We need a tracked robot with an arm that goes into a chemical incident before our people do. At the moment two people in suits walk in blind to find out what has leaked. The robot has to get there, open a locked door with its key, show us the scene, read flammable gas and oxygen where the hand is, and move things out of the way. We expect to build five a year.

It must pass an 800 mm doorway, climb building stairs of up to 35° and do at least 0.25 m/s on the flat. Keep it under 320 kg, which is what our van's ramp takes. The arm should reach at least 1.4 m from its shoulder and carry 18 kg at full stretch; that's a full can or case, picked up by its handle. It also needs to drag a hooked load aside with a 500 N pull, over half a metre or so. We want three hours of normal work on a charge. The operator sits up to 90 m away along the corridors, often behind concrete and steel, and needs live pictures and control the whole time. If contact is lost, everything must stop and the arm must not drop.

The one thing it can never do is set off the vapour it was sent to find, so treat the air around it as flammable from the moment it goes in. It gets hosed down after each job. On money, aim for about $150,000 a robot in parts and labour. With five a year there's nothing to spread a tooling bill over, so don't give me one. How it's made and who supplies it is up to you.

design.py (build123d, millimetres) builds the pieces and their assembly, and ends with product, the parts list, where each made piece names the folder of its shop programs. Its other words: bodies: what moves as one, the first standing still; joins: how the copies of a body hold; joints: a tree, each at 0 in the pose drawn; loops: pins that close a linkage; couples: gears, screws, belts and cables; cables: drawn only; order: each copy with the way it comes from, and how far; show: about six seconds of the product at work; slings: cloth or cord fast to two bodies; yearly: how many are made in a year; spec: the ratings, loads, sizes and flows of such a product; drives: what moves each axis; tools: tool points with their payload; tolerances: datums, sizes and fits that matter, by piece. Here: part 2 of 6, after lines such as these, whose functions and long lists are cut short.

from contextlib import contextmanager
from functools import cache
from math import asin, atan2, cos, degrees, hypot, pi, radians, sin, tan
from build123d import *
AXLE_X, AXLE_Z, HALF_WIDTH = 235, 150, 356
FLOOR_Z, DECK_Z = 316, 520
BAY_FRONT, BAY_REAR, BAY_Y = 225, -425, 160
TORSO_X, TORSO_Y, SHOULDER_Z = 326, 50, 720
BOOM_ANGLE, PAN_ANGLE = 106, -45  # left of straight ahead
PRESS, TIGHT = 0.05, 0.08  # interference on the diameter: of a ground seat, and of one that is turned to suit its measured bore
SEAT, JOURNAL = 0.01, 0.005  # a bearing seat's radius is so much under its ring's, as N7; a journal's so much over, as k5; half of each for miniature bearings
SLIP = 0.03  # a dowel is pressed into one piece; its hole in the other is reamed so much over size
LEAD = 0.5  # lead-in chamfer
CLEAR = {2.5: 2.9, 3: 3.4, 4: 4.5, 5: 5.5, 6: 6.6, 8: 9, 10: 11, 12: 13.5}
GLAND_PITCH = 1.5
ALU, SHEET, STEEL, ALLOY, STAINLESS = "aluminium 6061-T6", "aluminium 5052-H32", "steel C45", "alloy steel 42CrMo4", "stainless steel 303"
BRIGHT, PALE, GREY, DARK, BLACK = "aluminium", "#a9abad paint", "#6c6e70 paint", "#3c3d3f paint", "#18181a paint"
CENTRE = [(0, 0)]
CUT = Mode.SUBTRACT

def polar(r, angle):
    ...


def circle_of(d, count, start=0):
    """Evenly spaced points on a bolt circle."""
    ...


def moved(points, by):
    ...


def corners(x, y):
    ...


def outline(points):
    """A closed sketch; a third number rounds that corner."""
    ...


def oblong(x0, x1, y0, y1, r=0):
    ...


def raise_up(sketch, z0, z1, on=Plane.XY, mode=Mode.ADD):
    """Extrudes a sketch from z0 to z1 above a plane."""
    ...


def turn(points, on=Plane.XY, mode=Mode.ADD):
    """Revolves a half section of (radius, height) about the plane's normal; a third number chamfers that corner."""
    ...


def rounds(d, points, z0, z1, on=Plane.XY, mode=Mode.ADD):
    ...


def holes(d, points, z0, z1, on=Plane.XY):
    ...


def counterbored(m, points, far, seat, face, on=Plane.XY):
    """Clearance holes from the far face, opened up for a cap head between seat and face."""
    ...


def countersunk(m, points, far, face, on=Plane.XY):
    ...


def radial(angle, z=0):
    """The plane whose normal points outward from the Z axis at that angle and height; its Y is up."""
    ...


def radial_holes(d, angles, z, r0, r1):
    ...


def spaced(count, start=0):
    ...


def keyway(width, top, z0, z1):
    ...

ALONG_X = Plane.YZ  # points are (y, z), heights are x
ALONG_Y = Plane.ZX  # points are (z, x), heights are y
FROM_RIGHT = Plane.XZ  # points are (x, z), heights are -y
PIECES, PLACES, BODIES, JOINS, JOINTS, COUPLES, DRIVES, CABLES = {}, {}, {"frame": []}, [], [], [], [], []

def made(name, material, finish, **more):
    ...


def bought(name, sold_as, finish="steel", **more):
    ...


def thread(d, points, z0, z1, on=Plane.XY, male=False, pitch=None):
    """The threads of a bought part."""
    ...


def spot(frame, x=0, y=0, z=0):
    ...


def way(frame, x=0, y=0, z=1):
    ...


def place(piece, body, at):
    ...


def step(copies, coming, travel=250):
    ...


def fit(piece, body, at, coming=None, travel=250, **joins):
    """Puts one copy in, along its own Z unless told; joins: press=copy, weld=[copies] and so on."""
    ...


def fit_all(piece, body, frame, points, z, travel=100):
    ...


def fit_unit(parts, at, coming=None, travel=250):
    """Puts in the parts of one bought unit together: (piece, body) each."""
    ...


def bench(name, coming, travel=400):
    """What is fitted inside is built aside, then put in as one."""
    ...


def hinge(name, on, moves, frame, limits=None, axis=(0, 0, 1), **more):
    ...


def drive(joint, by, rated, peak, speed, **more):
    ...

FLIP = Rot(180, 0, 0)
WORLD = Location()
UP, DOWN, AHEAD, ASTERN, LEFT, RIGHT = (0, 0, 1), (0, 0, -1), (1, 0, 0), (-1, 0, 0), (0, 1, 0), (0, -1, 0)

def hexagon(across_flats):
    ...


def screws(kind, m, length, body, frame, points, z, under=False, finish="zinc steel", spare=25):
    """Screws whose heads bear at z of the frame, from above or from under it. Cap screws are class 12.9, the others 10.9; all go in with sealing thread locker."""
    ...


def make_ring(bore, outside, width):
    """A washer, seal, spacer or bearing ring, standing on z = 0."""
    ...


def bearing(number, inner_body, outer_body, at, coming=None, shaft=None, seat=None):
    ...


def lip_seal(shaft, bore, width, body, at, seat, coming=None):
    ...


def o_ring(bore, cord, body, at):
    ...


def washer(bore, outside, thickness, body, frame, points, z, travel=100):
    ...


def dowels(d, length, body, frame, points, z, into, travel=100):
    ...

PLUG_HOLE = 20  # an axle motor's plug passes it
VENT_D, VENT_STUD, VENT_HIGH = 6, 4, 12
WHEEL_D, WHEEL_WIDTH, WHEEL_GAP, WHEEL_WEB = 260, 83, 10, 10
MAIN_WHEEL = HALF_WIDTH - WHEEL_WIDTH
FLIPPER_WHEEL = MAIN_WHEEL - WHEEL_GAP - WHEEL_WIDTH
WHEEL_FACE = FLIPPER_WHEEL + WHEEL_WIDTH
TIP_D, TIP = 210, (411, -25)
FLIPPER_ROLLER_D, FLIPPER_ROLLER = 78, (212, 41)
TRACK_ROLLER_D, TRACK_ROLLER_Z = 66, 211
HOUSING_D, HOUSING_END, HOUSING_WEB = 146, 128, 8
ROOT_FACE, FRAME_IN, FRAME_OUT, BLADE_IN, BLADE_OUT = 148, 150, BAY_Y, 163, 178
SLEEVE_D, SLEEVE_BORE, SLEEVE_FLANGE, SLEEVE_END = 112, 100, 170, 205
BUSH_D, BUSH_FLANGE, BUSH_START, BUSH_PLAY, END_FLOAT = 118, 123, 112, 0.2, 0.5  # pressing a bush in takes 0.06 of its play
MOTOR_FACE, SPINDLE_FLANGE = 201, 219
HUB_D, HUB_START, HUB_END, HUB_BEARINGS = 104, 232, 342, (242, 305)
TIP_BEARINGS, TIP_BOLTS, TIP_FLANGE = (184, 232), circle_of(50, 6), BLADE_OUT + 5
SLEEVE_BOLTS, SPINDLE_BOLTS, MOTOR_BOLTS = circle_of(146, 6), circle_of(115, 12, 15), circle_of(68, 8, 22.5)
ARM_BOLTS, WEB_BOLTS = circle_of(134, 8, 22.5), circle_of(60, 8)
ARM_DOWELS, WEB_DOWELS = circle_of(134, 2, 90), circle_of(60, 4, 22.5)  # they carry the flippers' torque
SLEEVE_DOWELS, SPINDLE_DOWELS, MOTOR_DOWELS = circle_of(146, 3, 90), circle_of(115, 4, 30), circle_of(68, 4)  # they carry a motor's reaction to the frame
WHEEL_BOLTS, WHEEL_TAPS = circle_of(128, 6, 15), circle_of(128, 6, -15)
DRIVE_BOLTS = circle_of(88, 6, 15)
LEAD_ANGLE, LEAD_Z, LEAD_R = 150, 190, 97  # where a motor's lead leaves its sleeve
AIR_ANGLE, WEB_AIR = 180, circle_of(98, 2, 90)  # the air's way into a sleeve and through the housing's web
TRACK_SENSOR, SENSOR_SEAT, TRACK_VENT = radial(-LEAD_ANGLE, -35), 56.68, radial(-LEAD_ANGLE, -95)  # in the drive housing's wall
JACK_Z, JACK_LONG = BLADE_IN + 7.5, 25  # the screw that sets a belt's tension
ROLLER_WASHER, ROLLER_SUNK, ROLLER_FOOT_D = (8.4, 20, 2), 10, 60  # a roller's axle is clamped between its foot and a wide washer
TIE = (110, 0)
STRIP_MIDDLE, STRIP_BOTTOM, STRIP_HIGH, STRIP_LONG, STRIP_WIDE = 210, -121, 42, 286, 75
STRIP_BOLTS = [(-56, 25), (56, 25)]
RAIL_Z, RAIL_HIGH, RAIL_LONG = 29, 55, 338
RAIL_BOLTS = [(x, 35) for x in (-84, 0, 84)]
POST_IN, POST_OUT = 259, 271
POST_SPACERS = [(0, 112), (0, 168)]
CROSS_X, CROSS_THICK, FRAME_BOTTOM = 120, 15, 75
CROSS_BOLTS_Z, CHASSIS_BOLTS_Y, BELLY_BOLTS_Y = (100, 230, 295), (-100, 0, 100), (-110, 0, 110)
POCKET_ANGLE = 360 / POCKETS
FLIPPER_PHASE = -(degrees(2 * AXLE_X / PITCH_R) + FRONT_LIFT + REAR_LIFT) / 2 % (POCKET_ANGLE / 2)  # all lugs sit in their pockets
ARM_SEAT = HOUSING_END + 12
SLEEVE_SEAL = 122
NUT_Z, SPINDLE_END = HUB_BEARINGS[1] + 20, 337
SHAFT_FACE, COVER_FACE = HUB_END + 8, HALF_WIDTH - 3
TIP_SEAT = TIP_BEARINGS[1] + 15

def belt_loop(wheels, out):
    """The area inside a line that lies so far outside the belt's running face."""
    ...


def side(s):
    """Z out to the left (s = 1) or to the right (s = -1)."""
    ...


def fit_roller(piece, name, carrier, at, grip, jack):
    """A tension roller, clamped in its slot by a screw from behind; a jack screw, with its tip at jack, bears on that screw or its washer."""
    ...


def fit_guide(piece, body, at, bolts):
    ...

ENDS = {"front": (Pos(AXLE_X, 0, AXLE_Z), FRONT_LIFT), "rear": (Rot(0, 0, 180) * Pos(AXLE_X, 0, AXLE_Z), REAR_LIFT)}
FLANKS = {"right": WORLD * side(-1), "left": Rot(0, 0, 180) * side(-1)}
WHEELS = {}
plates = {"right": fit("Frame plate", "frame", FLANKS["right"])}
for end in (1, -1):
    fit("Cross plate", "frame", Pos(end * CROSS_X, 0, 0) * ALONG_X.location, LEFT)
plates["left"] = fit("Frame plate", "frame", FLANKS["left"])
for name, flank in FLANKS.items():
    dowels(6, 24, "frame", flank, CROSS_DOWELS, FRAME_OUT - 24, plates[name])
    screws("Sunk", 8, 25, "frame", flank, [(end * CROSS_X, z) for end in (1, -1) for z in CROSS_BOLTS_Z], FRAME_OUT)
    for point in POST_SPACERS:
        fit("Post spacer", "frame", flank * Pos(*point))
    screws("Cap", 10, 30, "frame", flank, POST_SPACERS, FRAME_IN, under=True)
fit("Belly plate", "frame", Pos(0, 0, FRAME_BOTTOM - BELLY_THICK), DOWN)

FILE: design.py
for end, (axle, lift) in ENDS.items():
    pair, swung, spindles = f"{end} flippers", axle * Rot(0, -lift, 0), {}
    spun = axle * Rot(0, 90 - FLIPPER_PHASE - lift - 2 * POCKET_ANGLE, 0)
    flank_of = {s: "left" if way(axle, 0, s, 0)[1] > 0 else "right" for s in (1, -1)}
    with bench(pair, way(axle, 1, 0, 0.3), 500):
        housing = fit("Drive housing", pair, swung * side(1))
        dowels(8, 28, pair, swung * side(1), WEB_DOWELS, -HOUSING_WEB, housing, travel=150)  # pressed in flush, with the anvil in the other bore
        gauge = swung * side(1) * TRACK_SENSOR.location * Pos(0, 0, SENSOR_SEAT) * FLIP
        fit("Pressure transducer", pair, gauge, {"path": [[30 * v for v in way(gauge)], [150 * v for v in way(axle, 0, -1, 0)]]})
        fit("Purge vent", pair, swung * side(1) * TRACK_VENT.offset(HOUSING_D / 2).location, travel=30)
        fit("Flipper tie", pair, swung * side(1) * Pos(*TIE))
        for s, piece in ((-1, "Flipper arm A"), (1, "Flipper arm B")):
            at = swung * side(s)
            with bench(f"{end} {flank_of[s]} arm", way(at)):
                arm = fit(piece, pair, at)
                fit("Tip axle", pair, tip := at * Pos(TIP[0], -s * TIP[1]), travel=120)
                screws("Sunk", 6, 20, pair, tip, TIP_BOLTS, TIP_FLANGE, spare=70)
            fit("Pivot bush", pair, at, press=[arm, housing])  # it centres the arm before that is pinned and screwed
            dowels(6, 24, pair, at, ARM_DOWELS, HOUSING_END - 12, housing)
            screws("Cap", 6, 25, pair, at, ARM_BOLTS, ARM_SEAT)
            screws("Cap", 10, 60, pair, at, [TIE], BLADE_OUT - 12)
    for s in (1, -1):
        at, wheel_body = axle * side(s), f"{end} {flank_of[s]} wheels"
        clocked = at * Rot(0, 0, 30 + 30 * s)
        with bench(f"{end} {flank_of[s]} drive", way(at)):  # sleeve, spindle and motor go in, and come out, as one
            sleeve = fit("Axle sleeve", "frame", clocked)
            o_ring(108, 2.5, "frame", at * Pos(0, 0, SLEEVE_SEAL))
            dowels(8, 20, "frame", clocked, SPINDLE_DOWELS, SLEEVE_END - 11, sleeve)
            spindles[s] = fit("Spindle", "frame", clocked)
            screws("Cap", 6, 25, "frame", clocked, SPINDLE_BOLTS, SPINDLE_FLANGE)
            # The plug goes ahead through the empty sleeve and out of its side; the motor follows tail first from the inner end.
            with bench(f"{end} {flank_of[s]} motor", way(at, 0, 0, -1), 250):
                piece, body, turned = ("Flipper motor", pair, swung) if s > 0 else ("Track motor", wheel_body, spun)
                motor = [place(piece, "frame", clocked), place(f"{piece} output", body, turned * side(s))]
                step(motor, way(at))
                dowels(8, 24, "frame", clocked, MOTOR_DOWELS, MOTOR_FACE - 12, motor[0])
                if s > 0:
                    drive(pair, motor, 1000, 1200, 10)  # 0.95 Nm at 2500 rpm, 70 % through the gear
                else:
                    drive(wheel_body, motor, 150, 300, 120)
            screws("Cap", 8, 30, "frame", clocked, MOTOR_BOLTS, SPINDLE_FLANGE)
        dowels(10, 20, "frame", clocked, SLEEVE_DOWELS, FRAME_IN, plates[flank_of[s]])
        screws("Cap", 8, 20, "frame", at, SLEEVE_BOLTS, SLEEVE_FLANGE, spare=60)
        inlet = clocked * radial(AIR_ANGLE, LEAD_Z).offset(65).location
        if s > 0:
            fit("Hose nipple", "frame", inlet, travel=30)
        else:
            screws("Set", 5, 8, "frame", inlet, CENTRE, -1)
        # The split seals close round the motor's lead.
        fit("Cable seal", "frame", clocked * radial(LEAD_ANGLE, LEAD_Z).offset(65).location, travel=30, press=sleeve)
        fit("Cable seal", "frame", at * Pos(*polar(LEAD_R, -s * LEAD_ANGLE), FRAME_OUT), travel=30, press=plates[flank_of[s]])
        if s > 0:
            screws("Cap", 8, 30, pair, swung * side(s), WEB_BOLTS, -HOUSING_WEB, under=True)
    # The controller lets the front pair rise past 36 degrees only with the camera boom parked ahead, between the flippers (30 degrees right to 10 left), and keeps the boom there until the pair is back at 36.
    hinge(pair, "frame", pair, axle, (-30 - lift, 75 - lift), (0, -1, 0), **({"after": {"boom": -BOOM_ANGLE}} if end == "front" else {}))
    for s in (1, -1):
        flank = flank_of[s]
        at, arm_at, wheel_body, tip_body = spun * side(s), swung * side(s), f"{end} {flank} wheels", f"{end} {flank} tip"
        inward = way(at, 0, 0, -1)
        with bench(wheel_body, way(at)):
            hub = fit("Wheel hub", wheel_body, at)
            cone, _ = bearing("32009", "frame", wheel_body, at * Pos(0, 0, HUB_BEARINGS[0]), inward, seat=hub)
            lip_seal(52, 75, 8, wheel_body, at * Pos(0, 0, HUB_START + 1), hub, inward)
            inner = fit("Track wheel", wheel_body, at * Pos(0, 0, WHEEL_FACE) * FLIP)
            WHEELS[end, flank] = fit("Track wheel", wheel_body, at * Pos(0, 0, MAIN_WHEEL))
            screws("Cap", 8, 30, wheel_body, at, WHEEL_BOLTS, MAIN_WHEEL + WHEEL_WEB)
        JOINS.append([cone, spindles[s], "press"])
        bearing("32009", "frame", wheel_body, at * Pos(0, 0, HUB_BEARINGS[1]), shaft=spindles[s], seat=hub)
        fit("Lock nut", "frame", at * Pos(0, 0, NUT_Z))
        if s < 0:
            fit("Half shaft", wheel_body, at)
        fit("Drive cover" if s < 0 else "Plain cover", wheel_body, at, press=WHEELS[end, flank])
        if s < 0:
            screws("Button", 8, 25, wheel_body, at, DRIVE_BOLTS, COVER_FACE, finish="blackened steel")
        hinge(wheel_body, "frame", wheel_body, at * Pos(0, 0, WHEEL_FACE), axis=(0, 0, way(at)[1]))

        tip = arm_at * Pos(TIP[0], -s * TIP[1])
        with bench(tip_body, way(tip)):
            tip_wheel = fit("Tip wheel", tip_body, tip)
            bearing("6205", pair, tip_body, tip * Pos(0, 0, TIP_BEARINGS[0]), inward, seat=tip_wheel)
            bearing("6205", pair, tip_body, tip * Pos(0, 0, TIP_BEARINGS[1]), seat=tip_wheel)
        washer(10.5, 30, 2.5, pair, tip, CENTRE, TIP_SEAT)
        screws("Hex", 10, 20, pair, tip, CENTRE, TIP_SEAT + 2.5)
        fit("Tip cap", tip_body, tip, press=tip_wheel)
        hinge(tip_body, pair, tip_body, tip * Pos(0, 0, WHEEL_FACE - WHEEL_WIDTH / 2), axis=(0, 0, way(tip)[1]))
        fit_guide("Guide strip", pair, arm_at * Pos(STRIP_MIDDLE, -s * STRIP_BOTTOM, BLADE_OUT) * Rot(0, 0, 90 + 90 * s), STRIP_BOLTS)
        belt = fit("Flipper belt", pair, swung * side(-1) * Pos(0, 0, -s * (FLIPPER_WHEEL + WHEEL_WIDTH / 2)), "wound")
        COUPLES.append({"follows": tip_body, "drive": wheel_body, "between": [tip_wheel, inner], "belt": belt})
        fit_roller("Flipper roller", f"{end} {flank} roller", pair, arm_at * Pos(FLIPPER_ROLLER[0], -s * FLIPPER_ROLLER[1], BLADE_OUT), BLADE_OUT - BLADE_IN - ROLLER_SUNK, radial(-90 * s, JACK_Z - BLADE_OUT).offset(ROLLER_WASHER[1] / 2))

for flank, (driven, idle), s in (("right", ("front", "rear"), -1), ("left", ("rear", "front"), 1)):
    at = FLANKS[flank]
    fit("Rail post", "frame", at)
    screws("Sunk", 10, 30, "frame", at, POST_SPACERS, POST_OUT)
    fit_guide("Side rail", "frame", at * Pos(0, RAIL_Z, POST_OUT), RAIL_BOLTS)
    belt = fit("Main belt", "frame", side(-1) * Pos(0, 0, -s * (MAIN_WHEEL + WHEEL_WIDTH / 2)), "wound")
    COUPLES.append({"follows": f"{idle} {flank} wheels", "drive": f"{driven} {flank} wheels", "between": [WHEELS[idle, flank], WHEELS[driven, flank]], "belt": belt})
    fit_roller("Track roller", f"{flank} track roller", "frame", at * Pos(0, TRACK_ROLLER_Z, POST_OUT), POST_OUT - POST_IN, radial(90, (POST_IN - POST_OUT) / 2).offset(4))


# ---------------------------------------------------------------- chassis

WALL, BEND_R, END_PLATE, LID, GASKET, RIM = 3, 4, 8, 4, 3, 6
SPACER_D, SPACER_HIGH = 7, 2  # the lids close on spacers, which leave the closed-cell foam a third thinner
RIM_TOP = DECK_Z - LID - SPACER_HIGH
WALL_TOP = RIM_TOP - RIM
FRONT_IN, REAR_IN = BAY_FRONT - END_PLATE, BAY_REAR + END_PLATE
BOX_X, BOX_HALF, BOX_Y = -9, 155, 336
BOX_FLOOR, BOX_FLOOR_THICK, BATTERY_RECESS = FLOOR_Z + 2, 8, 2
BAY_OPENING, BOX_OPENING = (-404, 186, -142, 142), (-144, 144, 172, 325)
LID_SCREWS = [(x, s * 151) for x in (-412, -310, -175, -45, 85, 212) for s in (1, -1)] + [(-412, 0), (212, 0)]
BOX_SCREWS = [(s * x, y) for x, y in ((149.5, 180), (149.5, 300), (70, 330.5)) for s in (1, -1)]
BOXES = [Pos(BOX_X, 0, 0), Pos(BOX_X, 0, 0) * Rot(0, 0, 180)]
BOX_VENTS = [(-y, 388) for y in (205, 295)]
BATTERY_Y, BATTERY_HALF, BATTERY_HIGH, BATTERY_POST = 248.5, (111.5, 61.5), 165, (85, 40)
BATTERY_BOLTS = [(s * 120, BATTERY_Y) for s in (1, -1)]
BATTERY_Z = BOX_FLOOR + BOX_FLOOR_THICK - BATTERY_RECESS
BATTERY_TOP = BATTERY_Z + BATTERY_HIGH
BATTERY_LEAD_Z = BATTERY_TOP + 5
BOX_GROMMETS_X = (-BATTERY_POST[0], 0, BATTERY_POST[0])  # two battery leads, and that of the vents' flow switches between them
BAR_THICK, CHARGE_HALF, CHARGE_HIGH, CHARGE_FEET = 6, (18, 12), 14, [(24, 0), (-24, 0)]
CHASSIS_BOLTS = [(end * CROSS_X, y) for end in (1, -1) for y in CHASSIS_BOLTS_Y]
FLOOR_GROMMETS, FLOOR_AIR = corners(151, 112), corners(AXLE_X - LEAD_R, 80)[1::2]
TRAY_Z, TRAY_THICK = FLOOR_Z + WALL, 6
TRAY_TOP = TRAY_Z + TRAY_THICK
CAGE_X, MOUNT_HIGH = -305, 15
CAGE_FEET = corners(75, 130)
AMPS = ["Converter", "Small amplifier"] + 5 * ["Power amplifier"] + ["Logic switch"]
AMP_PLACES = [(17 + 27 * (k // 2), 70 * (-1) ** k) for k in range(len(AMPS))]
AMP_FEET, UNIT_FEET = [(0, 60), (0, -60)], [(22, 0), (-22, 0)]
BOARD_AT, BOARD_SIZE, BOARD_THICK, BOARD_LIFT = (-56, 0), (110, 150), 1.6, 10
BOARD_HOLES = corners(51, 71) + [(51, 0), (-51, 0)]
BOARD_PLUGS = {"supply": (-36, -66), "switch B": (-2, -66), "switch A": (18, -66), "logic": (38, -66), "stop": (-36, 66), "tether": (-18, 66), "start": (0, 66), "left box": (18, 66), "bay": (34, 66),
               "front track": (42, -30), "rear track": (42, -14), "arm": (42, 14), "head": (42, 30), "computer": (-42, 14), "right box": (-42, -14)}
FUSE_AT, SWITCHES_AT, BUS_AT, HARNESS_AT, SENSOR_AT = (-40, 106), {"switch A": (-26, -106), "switch B": (-84, -106)}, (-171, -13), (156, 18), (-185, 95)
UNIT_HIGH, UNIT_POST = 22, 8
BUS_HALF, BUS_BASE, BUS_SCREW, BUS_STUD, BUS_HIGH = (42, 82), 12, 16, 30, 39
BUS_WAYS, BUS_RETURNS = [(s * 33, 16 * k - 55) for s in (1, -1) for k in range(6)], [(12 * k - 30, y) for y in (44, 57) for k in range(6)]
BUS_PLUS, BUS_MINUS, BUS_FEET = (0, -72), (0, 72), corners(33, 72)
HARNESS_HALF, HARNESS_HIGH, HARNESS_MODULES, HARNESS_FEET = (22, 60), 56, [19 * k - 47.5 for k in range(6)], [(0, 68), (0, -68)]
UNITS = [("Main fuse", FUSE_AT, UNIT_FEET), *[("Main switch", at, UNIT_FEET) for at in SWITCHES_AT.values()], ("Bus block", BUS_AT, BUS_FEET), ("Harness block", HARNESS_AT, HARNESS_FEET)]
TRAY_SCREWS = [p for at in AMP_PLACES for p in moved(AMP_FEET, at)] + [p for _, at, feet in UNITS for p in moved(feet, at)]
PORT_Z, PORT_D, SADDLE_BOLTS_Z = 358, 30, (392, 428)
CLAMP_BOLTS = [(s * 55, z) for s in (1, -1) for z in (467, 495)]
WINCH_AT, INTERCOM_AT = (-100, 410), (-105, 465)
ROPE_D, SHEAVE_R, SHEAVE_RIM, SHEAVE_WIDE, SHEAVE_Z = 3, 16.5, 19, 8, 498  # SHEAVE_R is to the rope's middle
SHEAVE_BOLTS, SHEAVE_TAP = [(-116, 494), (-98, 494)], 13
WINCH_BOLTS = circle_of(40, 4, 45)
BRACKET_BOLTS, BRACKET_DOWELS = [(38, 11), (38, -11)], [(40, 25), (40, -25)]  # from the winch's axis
TANK_X, TANK_Z, TANK_D, TANK_BRACKETS_Y = -487, 375, 100, (-55, 60)
TANK_BOLTS_Z = (-32, 32)
REGULATOR_AT = (-125, 480)
PURGE_AT, RELIEF_AT, START_AT, ISOLATOR_AT, TETHER_AT = ((y, 484) for y in (-80, -45, 0, 45, 130))
STOP_AT = (-375, 0)  # on the lid, as far as it can be from both rear flippers
STAND_AT, STAND_BASE, STAND_BLOCK, STAND_POST, STAND_TOP = (-244, -106), 17, 57, 44, 6
STAND_BOLTS, STAND_POSTS = corners(30, 26), [(-21, 0), (4, 0)]


def channel(x0, x1, y0, y1):
    """A U of sheet, open toward y1."""
    outer, inner = BEND_R + WALL, BEND_R
    return outline([(x0, y1), (x0, y0, outer), (x1, y0, outer), (x1, y1), (x1 - WALL, y1), (x1 - WALL, y0 + WALL, inner), (x0 + WALL, y0 + WALL, inner), (x0 + WALL, y1)])


@made("Chassis tub", SHEET, BRIGHT)
def make_chassis_tub():
    with BuildPart() as tub:
        raise_up(channel(-BAY_Y, BAY_Y, FLOOR_Z, WALL_TOP), REAR_IN, FRONT_IN, ALONG_X)
        holes(CLEAR[8], CHASSIS_BOLTS, FLOOR_Z, TRAY_Z)
        holes(PLUG_HOLE, FLOOR_GROMMETS, FLOOR_Z, TRAY_Z)
        holes(CLEAR[5], FLOOR_AIR + [SENSOR_AT], FLOOR_Z, TRAY_Z)
        holes(14, [(BOX_X + x, BATTERY_LEAD_Z) for x in BOX_GROMMETS_X], -BAY_Y, BAY_Y, FROM_RIGHT)
    return tub.part


def end_outline():
    return outline([(-BAY_Y, WALL_TOP), (-BAY_Y, FLOOR_Z, BEND_R + WALL), (BAY_Y, FLOOR_Z, BEND_R + WALL), (BAY_Y, WALL_TOP)])


@made("Front plate", ALU, BRIGHT)
def make_front_plate():
    with BuildPart() as plate:
        raise_up(end_outline(), 0, END_PLATE)
        holes(PORT_D, [(TORSO_Y, PORT_Z)], 0, END_PLATE)
        holes(CLEAR[8], moved(CLAMP_BOLTS + [(0, z) for z in SADDLE_BOLTS_Z], (TORSO_Y, 0)), 0, END_PLATE)
        holes(26.5, [WINCH_AT], 0, END_PLATE)
        countersunk(4, moved(WINCH_BOLTS, WINCH_AT), 0, END_PLATE)
        holes(CLEAR[8], moved(BRACKET_BOLTS, WINCH_AT), 0, END_PLATE)
        holes(6, moved(BRACKET_DOWELS, WINCH_AT), 0, END_PLATE)
        holes(16, [INTERCOM_AT], 0, END_PLATE)
        holes(CLEAR[6], SHEAVE_BOLTS, 0, END_PLATE)
    return plate.part


@made("Rear plate", ALU, BRIGHT)
def make_rear_plate():
    with BuildPart() as plate:
        raise_up(end_outline(), 0, END_PLATE)
        holes(16, [REGULATOR_AT, PURGE_AT, RELIEF_AT, START_AT, ISOLATOR_AT, TETHER_AT], 0, END_PLATE)
        holes(CLEAR[6], [(y, TANK_Z + z) for y in TANK_BRACKETS_Y for z in TANK_BOLTS_Z], 0, END_PLATE)
    return plate.part


@made("Side box", SHEET, BRIGHT)
def make_side_box():
    with BuildPart() as box:
        raise_up(channel(-BOX_HALF, BOX_HALF, -BOX_Y, -BAY_Y), FLOOR_Z, WALL_TOP)
        holes(VENT_D, BOX_VENTS, -BOX_HALF, WALL - BOX_HALF, ALONG_X)
    return box.part


@made("Box floor", ALU, BRIGHT, threads=thread(6, BATTERY_BOLTS, BATTERY_Z + BATTERY_RECESS, BOX_FLOOR))
def make_box_floor():
    with BuildPart() as floor:
        x, y = BOX_HALF - WALL, BOX_Y - WALL
        raise_up(outline([(-x, BAY_Y), (x, BAY_Y), (x, y, BEND_R + 1), (-x, y, BEND_R + 1)]), BOX_FLOOR, BATTERY_Z + BATTERY_RECESS)
        x, y = (half + 0.5 for half in BATTERY_HALF)
        raise_up(oblong(-x, x, BATTERY_Y - y, BATTERY_Y + y, 5.5), BATTERY_Z, BATTERY_Z + BATTERY_RECESS, mode=CUT)
        holes(6, BATTERY_BOLTS, BOX_FLOOR, BATTERY_Z + BATTERY_RECESS)
    return floor.part


@made("Deck frame", ALU, BRIGHT)
def make_deck_frame():
    with BuildPart() as frame:
        a, b, r = BOX_X - BOX_HALF, BOX_X + BOX_HALF, BEND_R + WALL
        half = [(BAY_FRONT, BAY_Y), (b, BAY_Y), (b, BOX_Y, r), (a, BOX_Y, r), (a, BAY_Y), (BAY_REAR, BAY_Y)]
        raise_up(outline(half + [(x, -y, *edge) for x, y, *edge in half[::-1]]), WALL_TOP, RIM_TOP)
        raise_up(oblong(*BAY_OPENING, 6), WALL_TOP, RIM_TOP, mode=CUT)
        holes(4, LID_SCREWS, WALL_TOP, RIM_TOP)
        for box in BOXES:
            raise_up(oblong(*BOX_OPENING, 3), WALL_TOP, RIM_TOP, Plane(box), CUT)
            holes(4, BOX_SCREWS, WALL_TOP, RIM_TOP, Plane(box))
    return frame.part


def bay_outline():
    return oblong(BAY_REAR, BAY_FRONT, -BAY_Y, BAY_Y, 1)


def box_outline():
    r = BEND_R + WALL
    return outline([(-BOX_HALF, BAY_Y + 0.4), (BOX_HALF, BAY_Y + 0.4), (BOX_HALF, BOX_Y, r), (-BOX_HALF, BOX_Y, r)])


@made("Bay lid", ALU, BRIGHT)
def make_bay_lid():
    with BuildPart() as lid:
        raise_up(bay_outline(), 0, LID)
        countersunk(4, LID_SCREWS, 0, LID)
        holes(CLEAR[5], moved(STAND_BOLTS, STAND_AT), 0, LID)
        holes(16.5, [STOP_AT], 0, LID)
    return lid.part


@made("Box lid", ALU, BRIGHT)
def make_box_lid():
    with BuildPart() as lid:
        raise_up(box_outline(), 0, LID)
        countersunk(4, BOX_SCREWS, 0, LID)
    return lid.part


@made("Bay gasket", "foam", "#9a9a9a rubber")
def make_bay_gasket():
    with BuildPart() as gasket:
        raise_up(bay_outline(), 0, GASKET)
        raise_up(oblong(*BAY_OPENING, 6), 0, GASKET, mode=CUT)
        holes(SPACER_D, LID_SCREWS, 0, GASKET)
    return gasket.part


@made("Box gasket", "foam", "#9a9a9a rubber")
def make_box_gasket():
    with BuildPart() as gasket:
        raise_up(box_outline(), 0, GASKET)
        raise_up(oblong(*BOX_OPENING, 3), 0, GASKET, mode=CUT)
        holes(SPACER_D, BOX_SCREWS, 0, GASKET)
    return gasket.part


@bought("Battery", "sealed lead-acid traction battery 6-EVF-45, 12 V 45 Ah, 223 x 123 x 175 over its posts, with folding handle", "dark grey plastic", material="ABS", grams=13000)
def make_battery():
    with BuildPart() as battery:
        x, y = BATTERY_HALF
        raise_up(oblong(-x, x, -y, y, 5), 0, BATTERY_HIGH)
        rounds(18, [(s * BATTERY_POST[0], -BATTERY_POST[1]) for s in (1, -1)], BATTERY_HIGH, BATTERY_HIGH + 10)
        with BuildSketch(Plane.XY.offset(BATTERY_HIGH)):  # the handle, folded down
            add(outline([(-70, 18), (70, 18), (70, 58, 14), (-70, 58, 14)]))
            add(outline([(-62, 18), (62, 18), (62, 48, 8), (-62, 48, 8)]), mode=CUT)
        extrude(amount=8)
    return battery.part


@bought("Battery rod", "ROD M6x185", "stainless steel")
def make_battery_rod():
    with BuildPart() as rod:
        rounds(6, CENTRE, -185, 0)
    return rod.part


@bought("Battery nut", "ISO4032 M6", "stainless steel")
def make_battery_nut():
    with BuildPart() as nut:
        raise_up(hexagon(10), 0, 5.2)
        holes(6, CENTRE, 0, 5.2)
    return nut.part


@made("Battery bar", ALU, BRIGHT)
def make_battery_bar():
    with BuildPart() as bar:
        raise_up(oblong(-130, 130, BATTERY_Y - 15, BATTERY_Y + 15, 4), 0, BAR_THICK)
        holes(CLEAR[6], BATTERY_BOLTS, 0, BAR_THICK)
        holes(3, moved(CHARGE_FEET, (0, BATTERY_Y)), 0, BAR_THICK)
    return bar.part


@made("Electronics tray", ALU, BRIGHT)
def make_electronics_tray():  # bedded in heat-conducting sealant, it spreads the amplifiers' heat into the floor
    with BuildPart() as tray:
        raise_up(oblong(-400, 184, -140, 140, 8), 0, TRAY_THICK)
        raise_up(oblong(CAGE_X - 60, CAGE_X + 70, -110, 110, 15), 0, TRAY_THICK, mode=CUT)
        holes(CLEAR[8], CHASSIS_BOLTS, 0, TRAY_THICK)
        holes(PLUG_HOLE + 8, FLOOR_GROMMETS, 0, TRAY_THICK)
        holes(6, moved(CAGE_FEET, (CAGE_X, 0)), 0, TRAY_THICK)
        holes(5, FLOOR_AIR + [SENSOR_AT], 0, TRAY_THICK)
        holes(4, TRAY_SCREWS, 0, TRAY_THICK)
        holes(3, moved(BOARD_HOLES, BOARD_AT), 0, TRAY_THICK)
    return tray.part


@bought("Rubber mount", "rubber buffer 20 x 15, M6 stud and M6 hole", "black rubber", grams=18, threads=thread(6, CENTRE, 0, -6, male=True) + thread(6, CENTRE, MOUNT_HIGH, MOUNT_HIGH - 8))
def make_rubber_mount():
    with BuildPart() as mount:
        turn([(0, -6), (3, -6), (3, 0), (10, 0), (10, MOUNT_HIGH), (3, MOUNT_HIGH), (3, MOUNT_HIGH - 8), (0, MOUNT_HIGH - 8)])
    return mount.part


@bought("Card cage", "VME card cage computer: 32-bit processor, motion, analogue and digital cards of 233 x 160, with a two-axis tilt sensor, 24 V 40 W", "#2f6b45 plastic", grams=5200)
def make_card_cage():
    with BuildPart() as cage:
        raise_up(oblong(-88, 88, -139, 139), 0, 3)
        raise_up(oblong(-88, 88, -121, 121), 3, 125)
        for slot in range(6):
            raise_up(oblong(-74, 88, -116.5, 116.5), 4 + 20 * slot, 22.4 + 20 * slot, mode=CUT)
        holes(CLEAR[6], CAGE_FEET, 0, 3)
    return cage.part

AMP_HIGH = {"Power amplifier": 72, "Small amplifier": 48, "Converter": 40, "Logic switch": 40}


def module(high):
    """A unit on edge, with two feet and a keyed socket on top."""
    with BuildPart() as unit:
        raise_up(oblong(-12, 12, -65, 65), 0, 3)
        raise_up(oblong(-12, 12, -54, 54, 2), 3, high)
        raise_up(oblong(-6, 6, -42, 42), high, high + 8)
        holes(CLEAR[4], AMP_FEET, 0, 3)
    return unit.part


@bought("Power amplifier", "brushless servo amplifier 24 V, 20 A, 40 A peak, with brake output", BLACK, grams=380)
def make_power_amplifier():
    return module(AMP_HIGH["Power amplifier"])


@bought("Small amplifier", "brushless servo amplifier 24 V, 4 A, 8 A peak, with brake output", BLACK, grams=210)
def make_small_amplifier():
    return module(AMP_HIGH["Small amplifier"])


@bought("Converter", "isolated DC converter 24 V to 12 V and 5 V, 60 W", "#4a5d78 paint", grams=260)
def make_converter():
    return module(AMP_HIGH["Converter"])


@bought("Logic switch", "solid-state distribution module 24 V 10 A, with an enable input and four outlets, each with its electronic fuse", "#4a5d78 paint", grams=150)
def make_logic_switch():
    return module(AMP_HIGH["Logic switch"])


def block_unit():
    with BuildPart() as unit:
        raise_up(oblong(-27, 27, -22, 22, 3), 0, 3)
        raise_up(oblong(-17, 17, -22, 22, 2), 3, UNIT_HIGH)
        rounds(9, [(0, 13), (0, -13)], UNIT_HIGH, UNIT_HIGH + UNIT_POST)
        holes(CLEAR[4], UNIT_FEET, 0, 3)
    return unit.part


@bought("Main switch", "solid-state DC switch 24 V 100 A, with a status contact that is closed while it blocks", "black plastic", grams=130)
def make_main_switch():
    return block_unit()


@bought("Main fuse", "fuse 32 V 80 A in its holder", "red plastic", grams=90)
def make_main_fuse():
    return block_unit()


@bought("Bus block", "blade fuse block 32 V 100 A, 164 x 84: 12 ways of 30 A at most under a cover, and a minus bar of 12", "grey plastic", grams=400)
def make_bus_block():
    with BuildPart() as block:
        x, y = BUS_HALF
        raise_up(oblong(-x, x, -y, y, 5), 0, BUS_BASE)
        raise_up(oblong(-24, 24, -62, 33, 4), BUS_BASE, BUS_HIGH)
        rounds(8, BUS_WAYS + BUS_RETURNS, BUS_BASE, BUS_SCREW)
        rounds(10, [BUS_PLUS, BUS_MINUS], BUS_BASE, BUS_STUD)
        counterbored(4, BUS_FEET, 0, 3, BUS_BASE)
    return block.part


@bought("Harness block", "keyed modular connector, 120 x 44, of six modules: 8 contacts of 40 A and 48 of 5 A", "grey plastic", grams=420)
def make_harness_block():
    with BuildPart() as block:
        x, y = HARNESS_HALF
        raise_up(oblong(-x, x, -y - 14, y + 14, 4), 0, 3)
        raise_up(oblong(-x, x, -y, y, 3), 3, HARNESS_HIGH - 6)
        for middle in HARNESS_MODULES:
            raise_up(oblong(-17, 17, middle - 8, middle + 8, 1), HARNESS_HIGH - 6, HARNESS_HIGH)
        holes(CLEAR[4], HARNESS_FEET, 0, 3)
    return block.part


@bought("Board spacer", "hexagon spacer M3 x 10, stud and hole", "brass", grams=2, threads=thread(3, CENTRE, 0, -5, male=True) + thread(3, CENTRE, BOARD_LIFT, 3))
def make_board_spacer():
    with BuildPart() as spacer:
        raise_up(hexagon(5.5), 0, BOARD_LIFT)
        rounds(3, CENTRE, -5, 0)
        holes(3, CENTRE, 3, BOARD_LIFT)
    return spacer.part


@made("Interlock board", "FR4", "green")
def make_interlock_board():  # proves and times the purge, and works the logic switch and the main switches
    with BuildPart() as board:
        raise_up(oblong(-BOARD_SIZE[0] / 2, BOARD_SIZE[0] / 2, -BOARD_SIZE[1] / 2, BOARD_SIZE[1] / 2), 0, BOARD_THICK)
        holes(3.2, BOARD_HOLES, 0, BOARD_THICK)
    return board.part


PANEL_THREAD = thread(16, CENTRE, 0, -END_PLATE, male=True, pitch=GLAND_PITCH)


def panel_part(points):
    with BuildPart() as part:
        turn([(0, -END_PLATE), (8, -END_PLATE), (8, 0), *points, (0, points[-1][1])])
    return part.part


@bought("Intercom", "sealed speaker and microphone capsule 2 W, M16 x 1.5", "black plastic", grams=60, threads=PANEL_THREAD)
def make_intercom():
    return panel_part([(13, 0), (13, 24, 2)])


@bought("Relief valve", "relief valve 2.5 kPa, M16 x 1.5", "brass", grams=50, threads=PANEL_THREAD)
def make_relief_valve():
    return panel_part([(11, 0), (11, 8), (9, 8), (9, 22, 1)])


@bought("Tether socket", "keyed sealed socket for the 100 m tether, with video, data and two stop loops, M16 x 1.5", "nickel", grams=45, threads=PANEL_THREAD)
def make_tether_socket():
    return panel_part([(13, 0), (13, 4), (10, 4), (10, 24), (8, 24), (8, 12)])


@bought("Purge coupling", "self-closing air coupling with a 2 kPa reducer for 50 litres a minute, M16 x 1.5", "brass", grams=110, threads=PANEL_THREAD)
def make_purge_coupling():
    return panel_part([(13, 0), (13, 26, 2), (6, 26), (6, 34), (4.5, 34), (4.5, 38), (6, 38), (6, 44, 1)])


@bought("Start button", "sealed push button with lamp and guard ring, 5 V, M16 x 1.5", "green plastic", grams=25, threads=PANEL_THREAD)
def make_start_button():
    return panel_part([(12, 0), (12, 12, 1), (8, 12), (8, 9)])


@bought("Charge socket", "keyed two-pole socket 12 V with a 15 A fuse", "black plastic", grams=30)
def make_charge_socket():  # one on each battery, mouth up: it takes the charger's plug only while its box stands open to the air
    with BuildPart() as socket:
        x, y = CHARGE_HALF
        raise_up(oblong(-x - 11, x + 11, -y, y, 3), 0, 3)
        raise_up(oblong(-x, x, -y, y, 2), 3, CHARGE_HIGH)
        raise_up(outline([(2 - x, 2 - y), (x - 2, 2 - y), (x - 2, y - 7), (x - 7, y - 2), (2 - x, y - 2)]), 5, CHARGE_HIGH, mode=CUT)
        holes(CLEAR[3], CHARGE_FEET, 0, 3)
    return socket.part


ISOLATOR_LONG = 30


@bought("Battery isolator", "sealed key-operated battery isolator 24 V 100 A, with fused taps of 1 A and 10 A, neck M16 x 1.5", "red plastic", grams=120, threads=thread(16, CENTRE, 0, -END_PLATE, male=True, pitch=GLAND_PITCH))
def make_battery_isolator():  # its body lies behind the plate
    with BuildPart() as switch:
        turn([(0, -END_PLATE - 4), (4, -END_PLATE - 4), (4, -END_PLATE - 12), (7, -END_PLATE - 12, 1), (7, -END_PLATE), (8, -END_PLATE), (8, 0), (17, 0), (17, ISOLATOR_LONG, 2), (0, ISOLATOR_LONG)])
    return switch.part


@bought("Stop button", "sealed latching emergency stop switch with two opening contacts, M16 x 1.5", "red plastic", grams=40, threads=PANEL_THREAD)
def make_stop_button():
    return panel_part([(12, 0), (12, 8), (8, 8), (8, 14), (16, 14), (16, 24, 4)])


@bought("Stop nut", "lock nut M16 x 1.5, 4 thick", "nickel", grams=5, threads=thread(16, CENTRE, 0, 4, pitch=GLAND_PITCH))
def make_stop_nut():
    with BuildPart() as nut:
        raise_up(hexagon(20), 0, 4)
        holes(16, CENTRE, 0, 4)
    return nut.part


@bought("Regulator", "two-stage air regulator 15.2 MPa to 500 Pa, outlet M16 x 1.5", "nickel", grams=620, threads=PANEL_THREAD)
def make_regulator():
    return panel_part([(10, 0), (10, 8), (19, 8, 6), (19, 116, 8)])


@bought("Air tank", "compressed air cylinder 1.2 litres, 15.2 MPa, with valve", BRIGHT, grams=2300)
def make_air_tank():
    with BuildPart() as tank:
        with BuildSketch(Plane.XZ):
            add(outline([(0, -110), (TANK_D / 2, -110, 14), (TANK_D / 2, 102, 34), (13, 102), (13, 140, 3), (0, 140)]))
        revolve(axis=Axis.Z)
    return tank.part


@made("Tank bracket", ALU, BRIGHT)
def make_tank_bracket():
    with BuildPart() as bracket:
        foot = BAY_REAR - TANK_X
        with BuildSketch(Plane.XY.offset(-7.5)) as side_view:
            Circle(TANK_D / 2 + 7)
            add([oblong(0, foot, -46, 46), oblong(-74, -50, -14, 14, 2)])
            fillet([v for v in side_view.vertices() if abs(hypot(v.X, v.Y) - TANK_D / 2 - 7) < 0.01], 4.5)
            Circle(TANK_D / 2, mode=CUT)
            add(oblong(-74, -45, -3, 3), mode=CUT)
        extrude(amount=15)
        holes(6, [(z, 0) for z in TANK_BOLTS_Z], foot, foot - 16, ALONG_X)
        holes(CLEAR[6], [(0, -65)], 0, 14, ALONG_Y)
        holes(6, [(0, -65)], -14, 0, ALONG_Y)
    return bracket.part


@made("Stand base", ALU, BRIGHT)
def make_stand_base():
    with BuildPart() as base:
        raise_up(oblong(-54, 54, -54, 54, 2), 0, STAND_BASE)
        holes(CLEAR[5], STAND_BOLTS, 0, STAND_BASE)
    return base.part


@made("Stand block", ALU, BRIGHT)
def make_stand_block():
    with BuildPart() as block:
        raise_up(oblong(-44, 48, -46, 46, 2), 0, STAND_BLOCK)
        holes(5, STAND_BOLTS, 0, 18)
        holes(5, STAND_POSTS, STAND_BLOCK, STAND_BLOCK - 14)
    return block.part


@made("Stand post", ALU, BRIGHT)
def make_stand_post():
    return make_ring(6, 10, STAND_POST)


@made("Stand top", ALU, BRIGHT)
def make_stand_top():
    with BuildPart() as top:
        raise_up(oblong(-46, 29, -14, 14, 4), 0, STAND_TOP)
        countersunk(5, STAND_POSTS, 0, STAND_TOP)
    return top.part


WINCH_MOTOR = "brushless gear motor 24 V 40 W, 200:1, with Hall sensors and spring brake"
DRUM_START, DRUM_END, DRUM_D = 11, 43, 30
DRUM_BEARING, DRUM_TIP, WINCH_BRACKET_END, BRACKET_PIN_DEPTH = 50, 57, 60, 9
BRACKET_SEAT, BRACKET_SLOT = 37 + 2 * SEAT, (7, 6 + SLIP)  # the seat is H7: the outer ring stands still, and floats in it; one dowel has a hole, the other a slot that points at it
KEY_WIDE, KEY_TOP, KEYWAY_TOP = 4, 7.5, 7.8  # DIN 6885 key 4 x 4 on a 12 mm shaft


@bought("Winch motor", WINCH_MOTOR, BLACK, grams=950, threads=thread(4, WINCH_BOLTS, 0, -10))
def make_winch_motor():
    with BuildPart() as case:
        turn([(0, -100), (22, -100, 2), (22, -55), (26, -55), (26, 0, 1), (12.97, 0), (12.97, 4), (6.05, 4), (6.05, -15), (0, -15)])
        holes(4, WINCH_BOLTS, 0, -10)
    return case.part


@bought("Winch motor output", WINCH_MOTOR, grams=50)
def make_winch_motor_output():
    with BuildPart() as shaft:
        rounds(11.98, CENTRE, -14.9, DRUM_END)
        raise_up(oblong(0, KEY_TOP, 0.02 - KEY_WIDE / 2, KEY_WIDE / 2 - 0.02), DRUM_START + 2, DRUM_END - 2)
    return shaft.part


@made("Winch drum", ALU, BLACK)
def make_winch_drum():
    with BuildPart() as drum:
        a, b = DRUM_START, DRUM_END
        turn([(6, a, LEAD), (22, a, LEAD), (22, a + 10), (DRUM_D / 2, a + 10), (DRUM_D / 2, b - 3), (22, b - 3), (22, b, LEAD),
              (14, b), (14, DRUM_BEARING), (12.5 + JOURNAL, DRUM_BEARING), (12.5 + JOURNAL, DRUM_TIP, LEAD), (6, DRUM_TIP, LEAD)])
        keyway(KEY_WIDE, KEYWAY_TOP, a, DRUM_TIP)
        radial_holes(5, [0], a + 5, 0, 22)
        holes(3.5, [(0, DRUM_D / 2 + 2.5)], b - 3, b)  # the rope ends behind it in a knot and keeps three turns on the drum
    return drum.part


@made("Winch bracket", ALU, BRIGHT)
def make_winch_bracket():  # its bearing carries the drum's outer end
    with BuildPart() as bracket:
        seat, floor = BRACKET_SEAT / 2, DRUM_TIP + END_FLOAT
        raise_up(belt_loop([(0, 0, 24), (43, -26, 6), (43, 26, 6)], 0), END_PLATE, WINCH_BRACKET_END)
        raise_up(oblong(-30, 27, -40, 40), END_PLATE, DRUM_BEARING, mode=CUT)
        turn([(0, DRUM_BEARING), (seat + LEAD, DRUM_BEARING), (seat, DRUM_BEARING + LEAD), (seat, floor), (16.5, floor), (16.5, WINCH_BRACKET_END), (0, WINCH_BRACKET_END)], mode=CUT)
        holes(8, BRACKET_BOLTS, END_PLATE, END_PLATE + 20)
        holes(6, BRACKET_DOWELS[:1], END_PLATE, END_PLATE + BRACKET_PIN_DEPTH)
        with BuildSketch(Plane.XY.offset(END_PLATE)), Locations(BRACKET_DOWELS[1]):
            SlotOverall(*BRACKET_SLOT, rotation=90)
        extrude(amount=BRACKET_PIN_DEPTH, mode=CUT)
    return bracket.part


# The rope rises from the drum to a sheave on the front plate, crosses to a second one on the fairlead and drops to the hook.
HOLDER_ANGLE, ROPE_AT, ROPE_RISE = -30, (134, -20), (BAY_FRONT + 22.5, -126)  # ROPE_AT is measured along and across the tool holder
HOLDER = Pos(TORSO_X, TORSO_Y, 0) * Rot(0, 0, HOLDER_ANGLE)
ROPE_DROP = (HOLDER * Pos(*ROPE_AT)).position
ROPE_HEADING = degrees(atan2(ROPE_DROP.Y - ROPE_RISE[1], ROPE_DROP.X - ROPE_RISE[0]))
SHEAVE_OFF, KEEPER_R = SHEAVE_WIDE / 2 + 0.1, SHEAVE_RIM + 2.5  # a pin beside each rim keeps a slack rope in its groove


def sheave_seat(rope, heading, along):
    """The face that a sheave is screwed to: X along the rope's level run, Y up; along: from the rope's upright run to the sheave's axis."""
    return Plane(Vector(*rope, SHEAVE_Z) + polar(along, heading) + polar(SHEAVE_OFF, heading + 90), polar(1, heading), polar(1, heading - 90))


def on_seat(seat, x):
    return tuple(seat.from_local_coords((x, 0)))[:2]


FIRST_SEAT, FIRST_KEEPER = sheave_seat(ROPE_RISE, ROPE_HEADING, SHEAVE_R), polar(KEEPER_R, 165)


@made("Sheave bracket", ALU, BRIGHT)
def make_sheave_bracket():
    with BuildPart() as bracket:
        heel, toe = on_seat(FIRST_SEAT, -28), on_seat(FIRST_SEAT, 12)
        raise_up(outline([(BAY_FRONT, heel[1]), heel, toe, (toe[0] - 9, -90, 4), (BAY_FRONT, -90)]), SHEAVE_Z - 15, SHEAVE_Z + 12)
        holes(6, SHEAVE_BOLTS, BAY_FRONT, BAY_FRONT + 14, ALONG_X)
        holes(6, CENTRE, 0, -SHEAVE_TAP, FIRST_SEAT)
        holes(4, [FIRST_KEEPER], 0, -7, FIRST_SEAT)
    return bracket.part


@bought("Rope sheave", "plain-bearing sheave 38 x 8, bore 8, for lines to 4 mm, working load 3 kN", "stainless steel", grams=45)
def make_rope_sheave():
    with BuildPart() as sheave:
        root, w = SHEAVE_R - ROPE_D / 2, SHEAVE_WIDE
        turn([(4.03, 0), (SHEAVE_RIM, 0), (SHEAVE_RIM, 1), (root, w / 2 - 1), (root, w / 2 + 1), (SHEAVE_RIM, w - 1), (SHEAVE_RIM, w), (4.03, w)])
    return sheave.part


@bought("Sheave screw", "hardened steel shoulder screw 8 x 8.2, M6", "zinc steel", threads=thread(6, CENTRE, 0, -11, male=True))
def make_sheave_screw():
    with BuildPart() as screw:
        top = 2 * SHEAVE_OFF
        turn([(0, -11), (3, -11, LEAD), (3, 0), (3.99, 0), (3.99, top), (6.5, top), (6.5, top + 5.5, LEAD), (0, top + 5.5)])
        raise_up(hexagon(4), top + 2, top + 5.5, mode=CUT)
    return screw.part


def fit_sheave(name, seat, keeper, block):
    dowels(4, 16, "frame", seat, [keeper], -7, block)
    fit("Rope sheave", name, seat * Pos(0, 0, SHEAVE_OFF - SHEAVE_WIDE / 2), travel=30)
    fit("Sheave screw", "frame", seat, travel=30)
    hinge(name, "frame", name, seat * Pos(0, 0, SHEAVE_OFF))


FRONT_FACE, REAR_FACE = ALONG_X.offset(BAY_FRONT).location, ALONG_X.offset(BAY_REAR).location
with bench("chassis weldment", UP):  # TIG welded
    tub = fit("Chassis tub", "frame", WORLD)
    front = fit("Front plate", "frame", ALONG_X.offset(FRONT_IN).location, weld=tub)
    rear = fit("Rear plate", "frame", REAR_FACE, ASTERN, weld=tub)
    walls = [tub, front, rear]
    for box in BOXES:
        with bench(f"side box {len(walls) - 2}", way(box, 0, 1, 0)):
            walls.append(fit("Side box", "frame", box * Rot(0, 0, 180)))
            fit("Box floor", "frame", box, DOWN, weld=[walls[-1], tub])
        JOINS.append([walls[-1], tub, "weld"])
    fit("Deck frame", "frame", WORLD, weld=walls)
for x, y in FLOOR_GROMMETS:
    fit("Cable seal", "frame", Pos(x, y, TRAY_Z), travel=60, press=tub)
for x, y in [(x, s * (BAY_Y - WALL)) for x in BOX_GROMMETS_X for s in (1, -1)]:
    fit("Grommet", "frame", Pos(BOX_X + x, y, BATTERY_LEAD_Z) * side(-1 if y > 0 else 1), travel=60, press=tub)
for box in BOXES:
    fit_all("Purge vent", "frame", box * Rot(0, 0, 180) * ALONG_X.location * FLIP, [(y, -z) for y, z in BOX_VENTS], BOX_HALF, 30)
TRAY = Pos(0, 0, TRAY_TOP)
fit("Electronics tray", "frame", Pos(0, 0, TRAY_Z))
screws("Cap", 8, 25, "frame", TRAY, CHASSIS_BOLTS, 0)
for x, y in FLOOR_AIR:
    fit("Hose nipple", "frame", Pos(x, y, FLOOR_Z) * FLIP, travel=30)

WINCH = FRONT_FACE * Pos(*WINCH_AT, -END_PLATE)
winch = fit_unit([("Winch motor", "frame"), ("Winch motor output", "winch")], WINCH, {"path": [[-85, 0, 0], [0, 0, 200]]})
screws("Sunk", 4, 16, "frame", WINCH, WINCH_BOLTS, END_PLATE)
with bench("winch drum", AHEAD, 80):
    winch_drum = fit("Winch drum", "winch", WINCH)
    bearing("6805", "winch", "frame", WINCH * Pos(0, 0, DRUM_BEARING), shaft=winch_drum)
screws("Set", 5, 12, "winch", WINCH * radial(0, DRUM_START + 5).location, CENTRE, KEY_TOP + 12)
dowels(6, 16, "frame", WINCH, BRACKET_DOWELS, 0, front)
fit("Winch bracket", "frame", WINCH, AHEAD, 80)
screws("Cap", 8, 25, "frame", WINCH, BRACKET_BOLTS, 0, under=True, spare=110)
hinge("winch", "frame", "winch", WINCH)
drive("winch", winch, 15, 25, 90)
fit("Intercom", "frame", FRONT_FACE * Pos(*INTERCOM_AT), travel=60)
with bench("first sheave", AHEAD, 80):
    fit_sheave("first sheave", FIRST_SEAT.location, FIRST_KEEPER, fit("Sheave bracket", "frame", WORLD))
screws("Cap", 6, 20, "frame", FRONT_FACE, SHEAVE_BOLTS, -END_PLATE, under=True, spare=80)

with bench("air tank", ASTERN, 300):
    tank = fit("Air tank", "frame", Pos(TANK_X, 0, TANK_Z) * FROM_RIGHT.location)
    for y in TANK_BRACKETS_Y:
        fit("Tank bracket", "frame", Pos(TANK_X, y, TANK_Z) * FROM_RIGHT.location, LEFT if y > 0 else RIGHT, clamp=tank)
    screws("Cap", 6, 25, "frame", Pos(TANK_X - 65, 0, TANK_Z), [(0, y) for y in TANK_BRACKETS_Y], 14)
screws("Cap", 6, 20, "frame", REAR_FACE, [(y, TANK_Z + z) for y in TANK_BRACKETS_Y for z in TANK_BOLTS_Z], END_PLATE)
for piece, at in (("Regulator", REGULATOR_AT), ("Purge coupling", PURGE_AT), ("Relief valve", RELIEF_AT), ("Start button", START_AT), ("Tether socket", TETHER_AT)):
    fit(piece, "frame", REAR_FACE * Pos(*at) * FLIP, travel=60)


def fit_electronics():
    cage = TRAY * Pos(CAGE_X, 0, 0)
    fit_all("Rubber mount", "frame", cage, CAGE_FEET, 0)
    fit("Card cage", "frame", cage * Pos(0, 0, MOUNT_HIGH))
    screws("Cap", 6, 10, "frame", cage, CAGE_FEET, MOUNT_HIGH + 3)
    fit("Battery isolator", "frame", REAR_FACE * Pos(*ISOLATOR_AT, END_PLATE), travel=60)
    for piece, at, *_ in [*zip(AMPS, AMP_PLACES), *UNITS]:
        fit(piece, "frame", TRAY * Pos(*at))
    screws("Cap", 4, 8, "frame", TRAY, TRAY_SCREWS, 3)
    board = TRAY * Pos(*BOARD_AT)
    fit_all("Board spacer", "frame", board, BOARD_HOLES, 0)
    fit("Interlock board", "frame", board * Pos(0, 0, BOARD_LIFT))
    screws("Cap", 3, 6, "frame", board, BOARD_HOLES, BOARD_LIFT + BOARD_THICK)
    fit("Pressure transducer", "frame", TRAY * Pos(*SENSOR_AT))


def close_chassis():
    for box in BOXES:
        fit("Battery", "frame", box * Pos(0, BATTERY_Y, BATTERY_Z))
        fit_all("Battery rod", "frame", box, BATTERY_BOLTS, BOX_FLOOR + 185, 220)
        fit("Battery bar", "frame", box * Pos(0, 0, BATTERY_TOP))
        fit_all("Battery nut", "frame", box, BATTERY_BOLTS, BATTERY_TOP + BAR_THICK)
        fit("Charge socket", "frame", socket := box * Pos(0, BATTERY_Y, BATTERY_TOP + BAR_THICK), travel=40)
        screws("Cap", 3, 8, "frame", socket, CHARGE_FEET, 3)
        fit("Box gasket", "frame", box * Pos(0, 0, RIM_TOP), travel=40)
        washer(4.3, SPACER_D, SPACER_HIGH, "frame", box, BOX_SCREWS, RIM_TOP)
        fit("Box lid", "frame", box * Pos(0, 0, DECK_Z - LID), travel=40)
        screws("Sunk", 4, 12, "frame", box, BOX_SCREWS, DECK_Z)
    fit("Bay gasket", "frame", Pos(0, 0, RIM_TOP), travel=40)
    washer(4.3, SPACER_D, SPACER_HIGH, "frame", WORLD, LID_SCREWS, RIM_TOP)
    with bench("bay lid", UP, 60):
        stand = Pos(*STAND_AT, DECK_Z)
        fit("Bay lid", "frame", Pos(0, 0, DECK_Z - LID))
        fit("Stop button", "frame", Pos(*STOP_AT, DECK_Z), travel=40)
        fit("Stop nut", "frame", Pos(*STOP_AT, DECK_Z - LID) * FLIP, travel=40)
        fit("Stand base", "frame", stand)
        fit("Stand block", "frame", stand * Pos(0, 0, STAND_BASE))
        screws("Cap", 5, 35, "frame", stand, STAND_BOLTS, -LID, under=True)
        fit_all("Stand post", "frame", stand, STAND_POSTS, STAND_BASE + STAND_BLOCK)
        fit("Stand top", "frame", stand * Pos(0, 0, STAND_BASE + STAND_BLOCK + STAND_POST))
        screws("Sunk", 5, 60, "frame", stand, STAND_POSTS, STAND_BASE + STAND_BLOCK + STAND_POST + STAND_TOP)
    screws("Sunk", 4, 12, "frame", WORLD, LID_SCREWS, DECK_Z)


# ---------------------------------------------------------------- torso
# Built about the torso axis, at their heights above the floor.

TORSO = Pos(TORSO_X, TORSO_Y, 0)
TORSO_D, TORSO_BORE, TORSO_STOCK, TORSO_BOTTOM, TORSO_TOP = 180, 150, 148, 330, 498
CLAMP_Z, CLAMP_TOP, CLAMP_R, CLAMP_EAR = 452, 510, 103, 108
PINCH_BOLTS = [(s * 99, z) for s in (1, -1) for z in (467, 495)]
BACK = BAY_FRONT - TORSO_X
HOLDER_FACE, HOLDER_Z, HOLDER_REACH = 101, 445, 203
HOLDER_BOLTS = [(0, 480), (0, 500)]
SECOND_SEAT, SECOND_KEEPER = sheave_seat(ROPE_AT, ROPE_HEADING - HOLDER_ANGLE, -SHEAVE_R), polar(KEEPER_R, 15)
FAIRLEAD_BOLTS, FAIRLEAD_DOWELS = [(-19, 486), (-34, 486)], [(-19, 474), (-36, 503)]  # on a pad of the clamp's cap, beside the tool holder
FAIRLEAD_SIDES, FAIRLEAD_SEAT = (-43, -12), HOLDER_FACE + 8.5
FAIRLEAD_FOOT, HOOK_Z = (468, 478), 446
HAWSE_D, HAWSE_BORE, HAWSE_DEEP, HAWSE_FLARE = 16, 8, 8, 8
GEAR_BOTTOM, SPLINE_SEAT, RING_SEAT, GEAR_TOP = 484, 513, 547, 576
RING_ZONE_D, RING_HIGH, RINGS_Z = 150, 14, (512, 560)
GEAR_BOLTS, CAN_BOLTS, SHIELD_BOLTS = circle_of(165, 8, 22.5), circle_of(128, 4, 45), circle_of(93, 4, 45)
SPLINE_BOLTS, CUP_BOLTS = circle_of(100, 12, 15), circle_of(40, 6)
OUTER_RING_BOLTS, INNER_RING_BOLTS = circle_of(105, 8), circle_of(65, 8, 22.5)
BRAKE_BOLTS = circle_of(72, 3)
CAP_SCREW_Z, CAP_ANGLES, CAP_FLOOR = 337, spaced(3, 30), 280
GROOVE_R, GROOVE_WIDE, RISER_R = 64, 6, 66  # air and a flat lead go up a bore and round a groove under each boom ring
RING_SEALS, SEAL_ROOT, SEAL_WIDE = (-6, 6), 73.3, 2.7  # an O-ring on each side of a groove, squeezed a tenth
CROWN_SCREW_Z, CROWN_ANGLES = 547, spaced(3, 60)
HUB_Z, SHIELD_Z, STATOR_Z, BRAKE_Z, ENCODER_Z = 537, 426, 436, 406, 396
STATOR_LEAD_Z = 452
TABLE_TOP, NECK_Z = 584, 601
HEAD_BOLTS = [polar(78, s * a) for a in (45, 75, 105, 135) for s in (1, -1)]  # all beside the shoulder's drum
NECK_BOLTS = corners(44, 33)


@made("Torso saddle", ALU, BRIGHT)
def make_torso_saddle():
    with BuildPart() as saddle:
        raise_up(oblong(BACK, -80, -35, 35), 336, 445)
        holes(TORSO_D, CENTRE, 336, 445)
        holes(PORT_D, [(0, PORT_Z)], BACK, -80, ALONG_X)
        holes(CLEAR[8], [(0, z) for z in SADDLE_BOLTS_Z], BACK, -80, ALONG_X)
    return saddle.part


@made("Torso clamp", ALU, BRIGHT)
def make_torso_clamp():
    with BuildPart() as clamp:
        raise_up(outline([(BACK, -72), (-42, -CLAMP_EAR, 20), (-0.5, -CLAMP_EAR), (-0.5, CLAMP_EAR), (-42, CLAMP_EAR, 20), (BACK, 72)]), CLAMP_Z, CLAMP_TOP)
        holes(TORSO_D, CENTRE, CLAMP_Z, CLAMP_TOP)
        holes(8, CLAMP_BOLTS, BACK, BACK + 20, ALONG_X)
        holes(6, PINCH_BOLTS, 0, -18, ALONG_X)
    return clamp.part


@made("Clamp cap", ALU, BRIGHT)
def make_clamp_cap():
    with BuildPart() as cap:
        with BuildSketch(Plane.XY.offset(CLAMP_Z)) as top_view:
            Circle(CLAMP_R)
            pad = [spot(Rot(0, 0, HOLDER_ANGLE), HOLDER_FACE + 1, y)[:2] for y in (FAIRLEAD_SIDES[0], 0)]
            add(outline([(0, -CLAMP_EAR), (22, -CLAMP_EAR, 10), (36, -98, 20), *map(tuple, pad), (60, -40), (60, 80), (22, CLAMP_EAR, 10), (0, CLAMP_EAR)]))
            fillet([v for v in top_view.vertices() if 22 < v.X < 60 and abs(hypot(v.X, v.Y) - CLAMP_R) < 0.01], 20)
            Circle(TORSO_D / 2, mode=CUT)
            add(oblong(-110, 0.5, -110, 110), mode=CUT)
        extrude(amount=CLAMP_TOP - CLAMP_Z)
        counterbored(6, PINCH_BOLTS, 0, 16, 70, ALONG_X)
        raise_up(oblong(-60, 30, CLAMP_Z, CLAMP_TOP), HOLDER_FACE, CLAMP_R + 2, radial(HOLDER_ANGLE), CUT)
        holes(5, HOLDER_BOLTS, HOLDER_FACE, TORSO_D / 2 - 1, radial(HOLDER_ANGLE))
        holes(6, FAIRLEAD_BOLTS, HOLDER_FACE, HOLDER_FACE - 22, radial(HOLDER_ANGLE))
        holes(6, FAIRLEAD_DOWELS, HOLDER_FACE, HOLDER_FACE - 8, radial(HOLDER_ANGLE))
    return cap.part


@made("Tool holder", SHEET, BRIGHT)
def make_tool_holder():  # x is the distance from the torso axis
    with BuildPart() as holder:
        x, z, tip = HOLDER_FACE, HOLDER_Z, HOLDER_REACH + 13
        raise_up(outline([(x, CLAMP_TOP), (x, z, BEND_R + WALL), (tip, z), (tip, z + WALL), (x + WALL, z + WALL, BEND_R), (x + WALL, CLAMP_TOP)]), -11, 11, FROM_RIGHT)
        holes(CLEAR[5], HOLDER_BOLTS, x, x + WALL, ALONG_X)
        turn([(0, z), (6.25, z), (6.25, z + 1), (8.25, z + WALL), (0, z + WALL)], Plane(origin=(HOLDER_REACH, 0, 0)), CUT)
    return holder.part


@made("Fairlead", ALU, BRIGHT)
def make_fairlead():
    with BuildPart() as block:
        bottom, ledge = FAIRLEAD_FOOT
        heel, toe = on_seat(SECOND_SEAT, -14), on_seat(SECOND_SEAT, 30)
        back, nose = [(HOLDER_FACE, y) for y in FAIRLEAD_SIDES[::-1]] + [heel], toe[0] + 12
        raise_up(outline([toe, *back]), bottom, CLAMP_TOP)
        raise_up(outline([(nose, toe[1], 6), toe, *back, (nose, ROPE_AT[1] - 16, 8)]), bottom, ledge)
        counterbored(6, FAIRLEAD_BOLTS, HOLDER_FACE, FAIRLEAD_SEAT, nose, ALONG_X)
        holes(6 + SLIP, FAIRLEAD_DOWELS, HOLDER_FACE, HOLDER_FACE + 9, ALONG_X)
        holes(6, CENTRE, 0, -SHEAVE_TAP, SECOND_SEAT)
        holes(4, [SECOND_KEEPER], 0, -7, SECOND_SEAT)
        holes(HAWSE_BORE, [ROPE_AT], bottom, ledge)
        holes(HAWSE_D, [ROPE_AT], bottom, bottom + HAWSE_DEEP)
    return block.part


@made("Hawse bush", STAINLESS, "stainless steel")
def make_hawse_bush():  # its polished mouth leads the rope off sideways
    with BuildPart() as bush:
        r, bore, top = (HAWSE_D + PRESS) / 2, HAWSE_BORE / 2, HAWSE_DEEP - 0.2
        with BuildSketch(Plane.XZ):
            add(outline([(bore, -HAWSE_FLARE, HAWSE_FLARE), (14, -HAWSE_FLARE, 1), (14, 0), (r, 0), (r, top - LEAD), (r - LEAD, top), (bore + 1, top), (bore, top - 1)]))
        revolve(axis=Axis.Z)
    return bush.part


HOOK_SEAT, HOOK_BACK, HOOK_DROP, HOOK_THICK = 13, 22, 36, 8  # radii; its throat takes a 25 mm handle
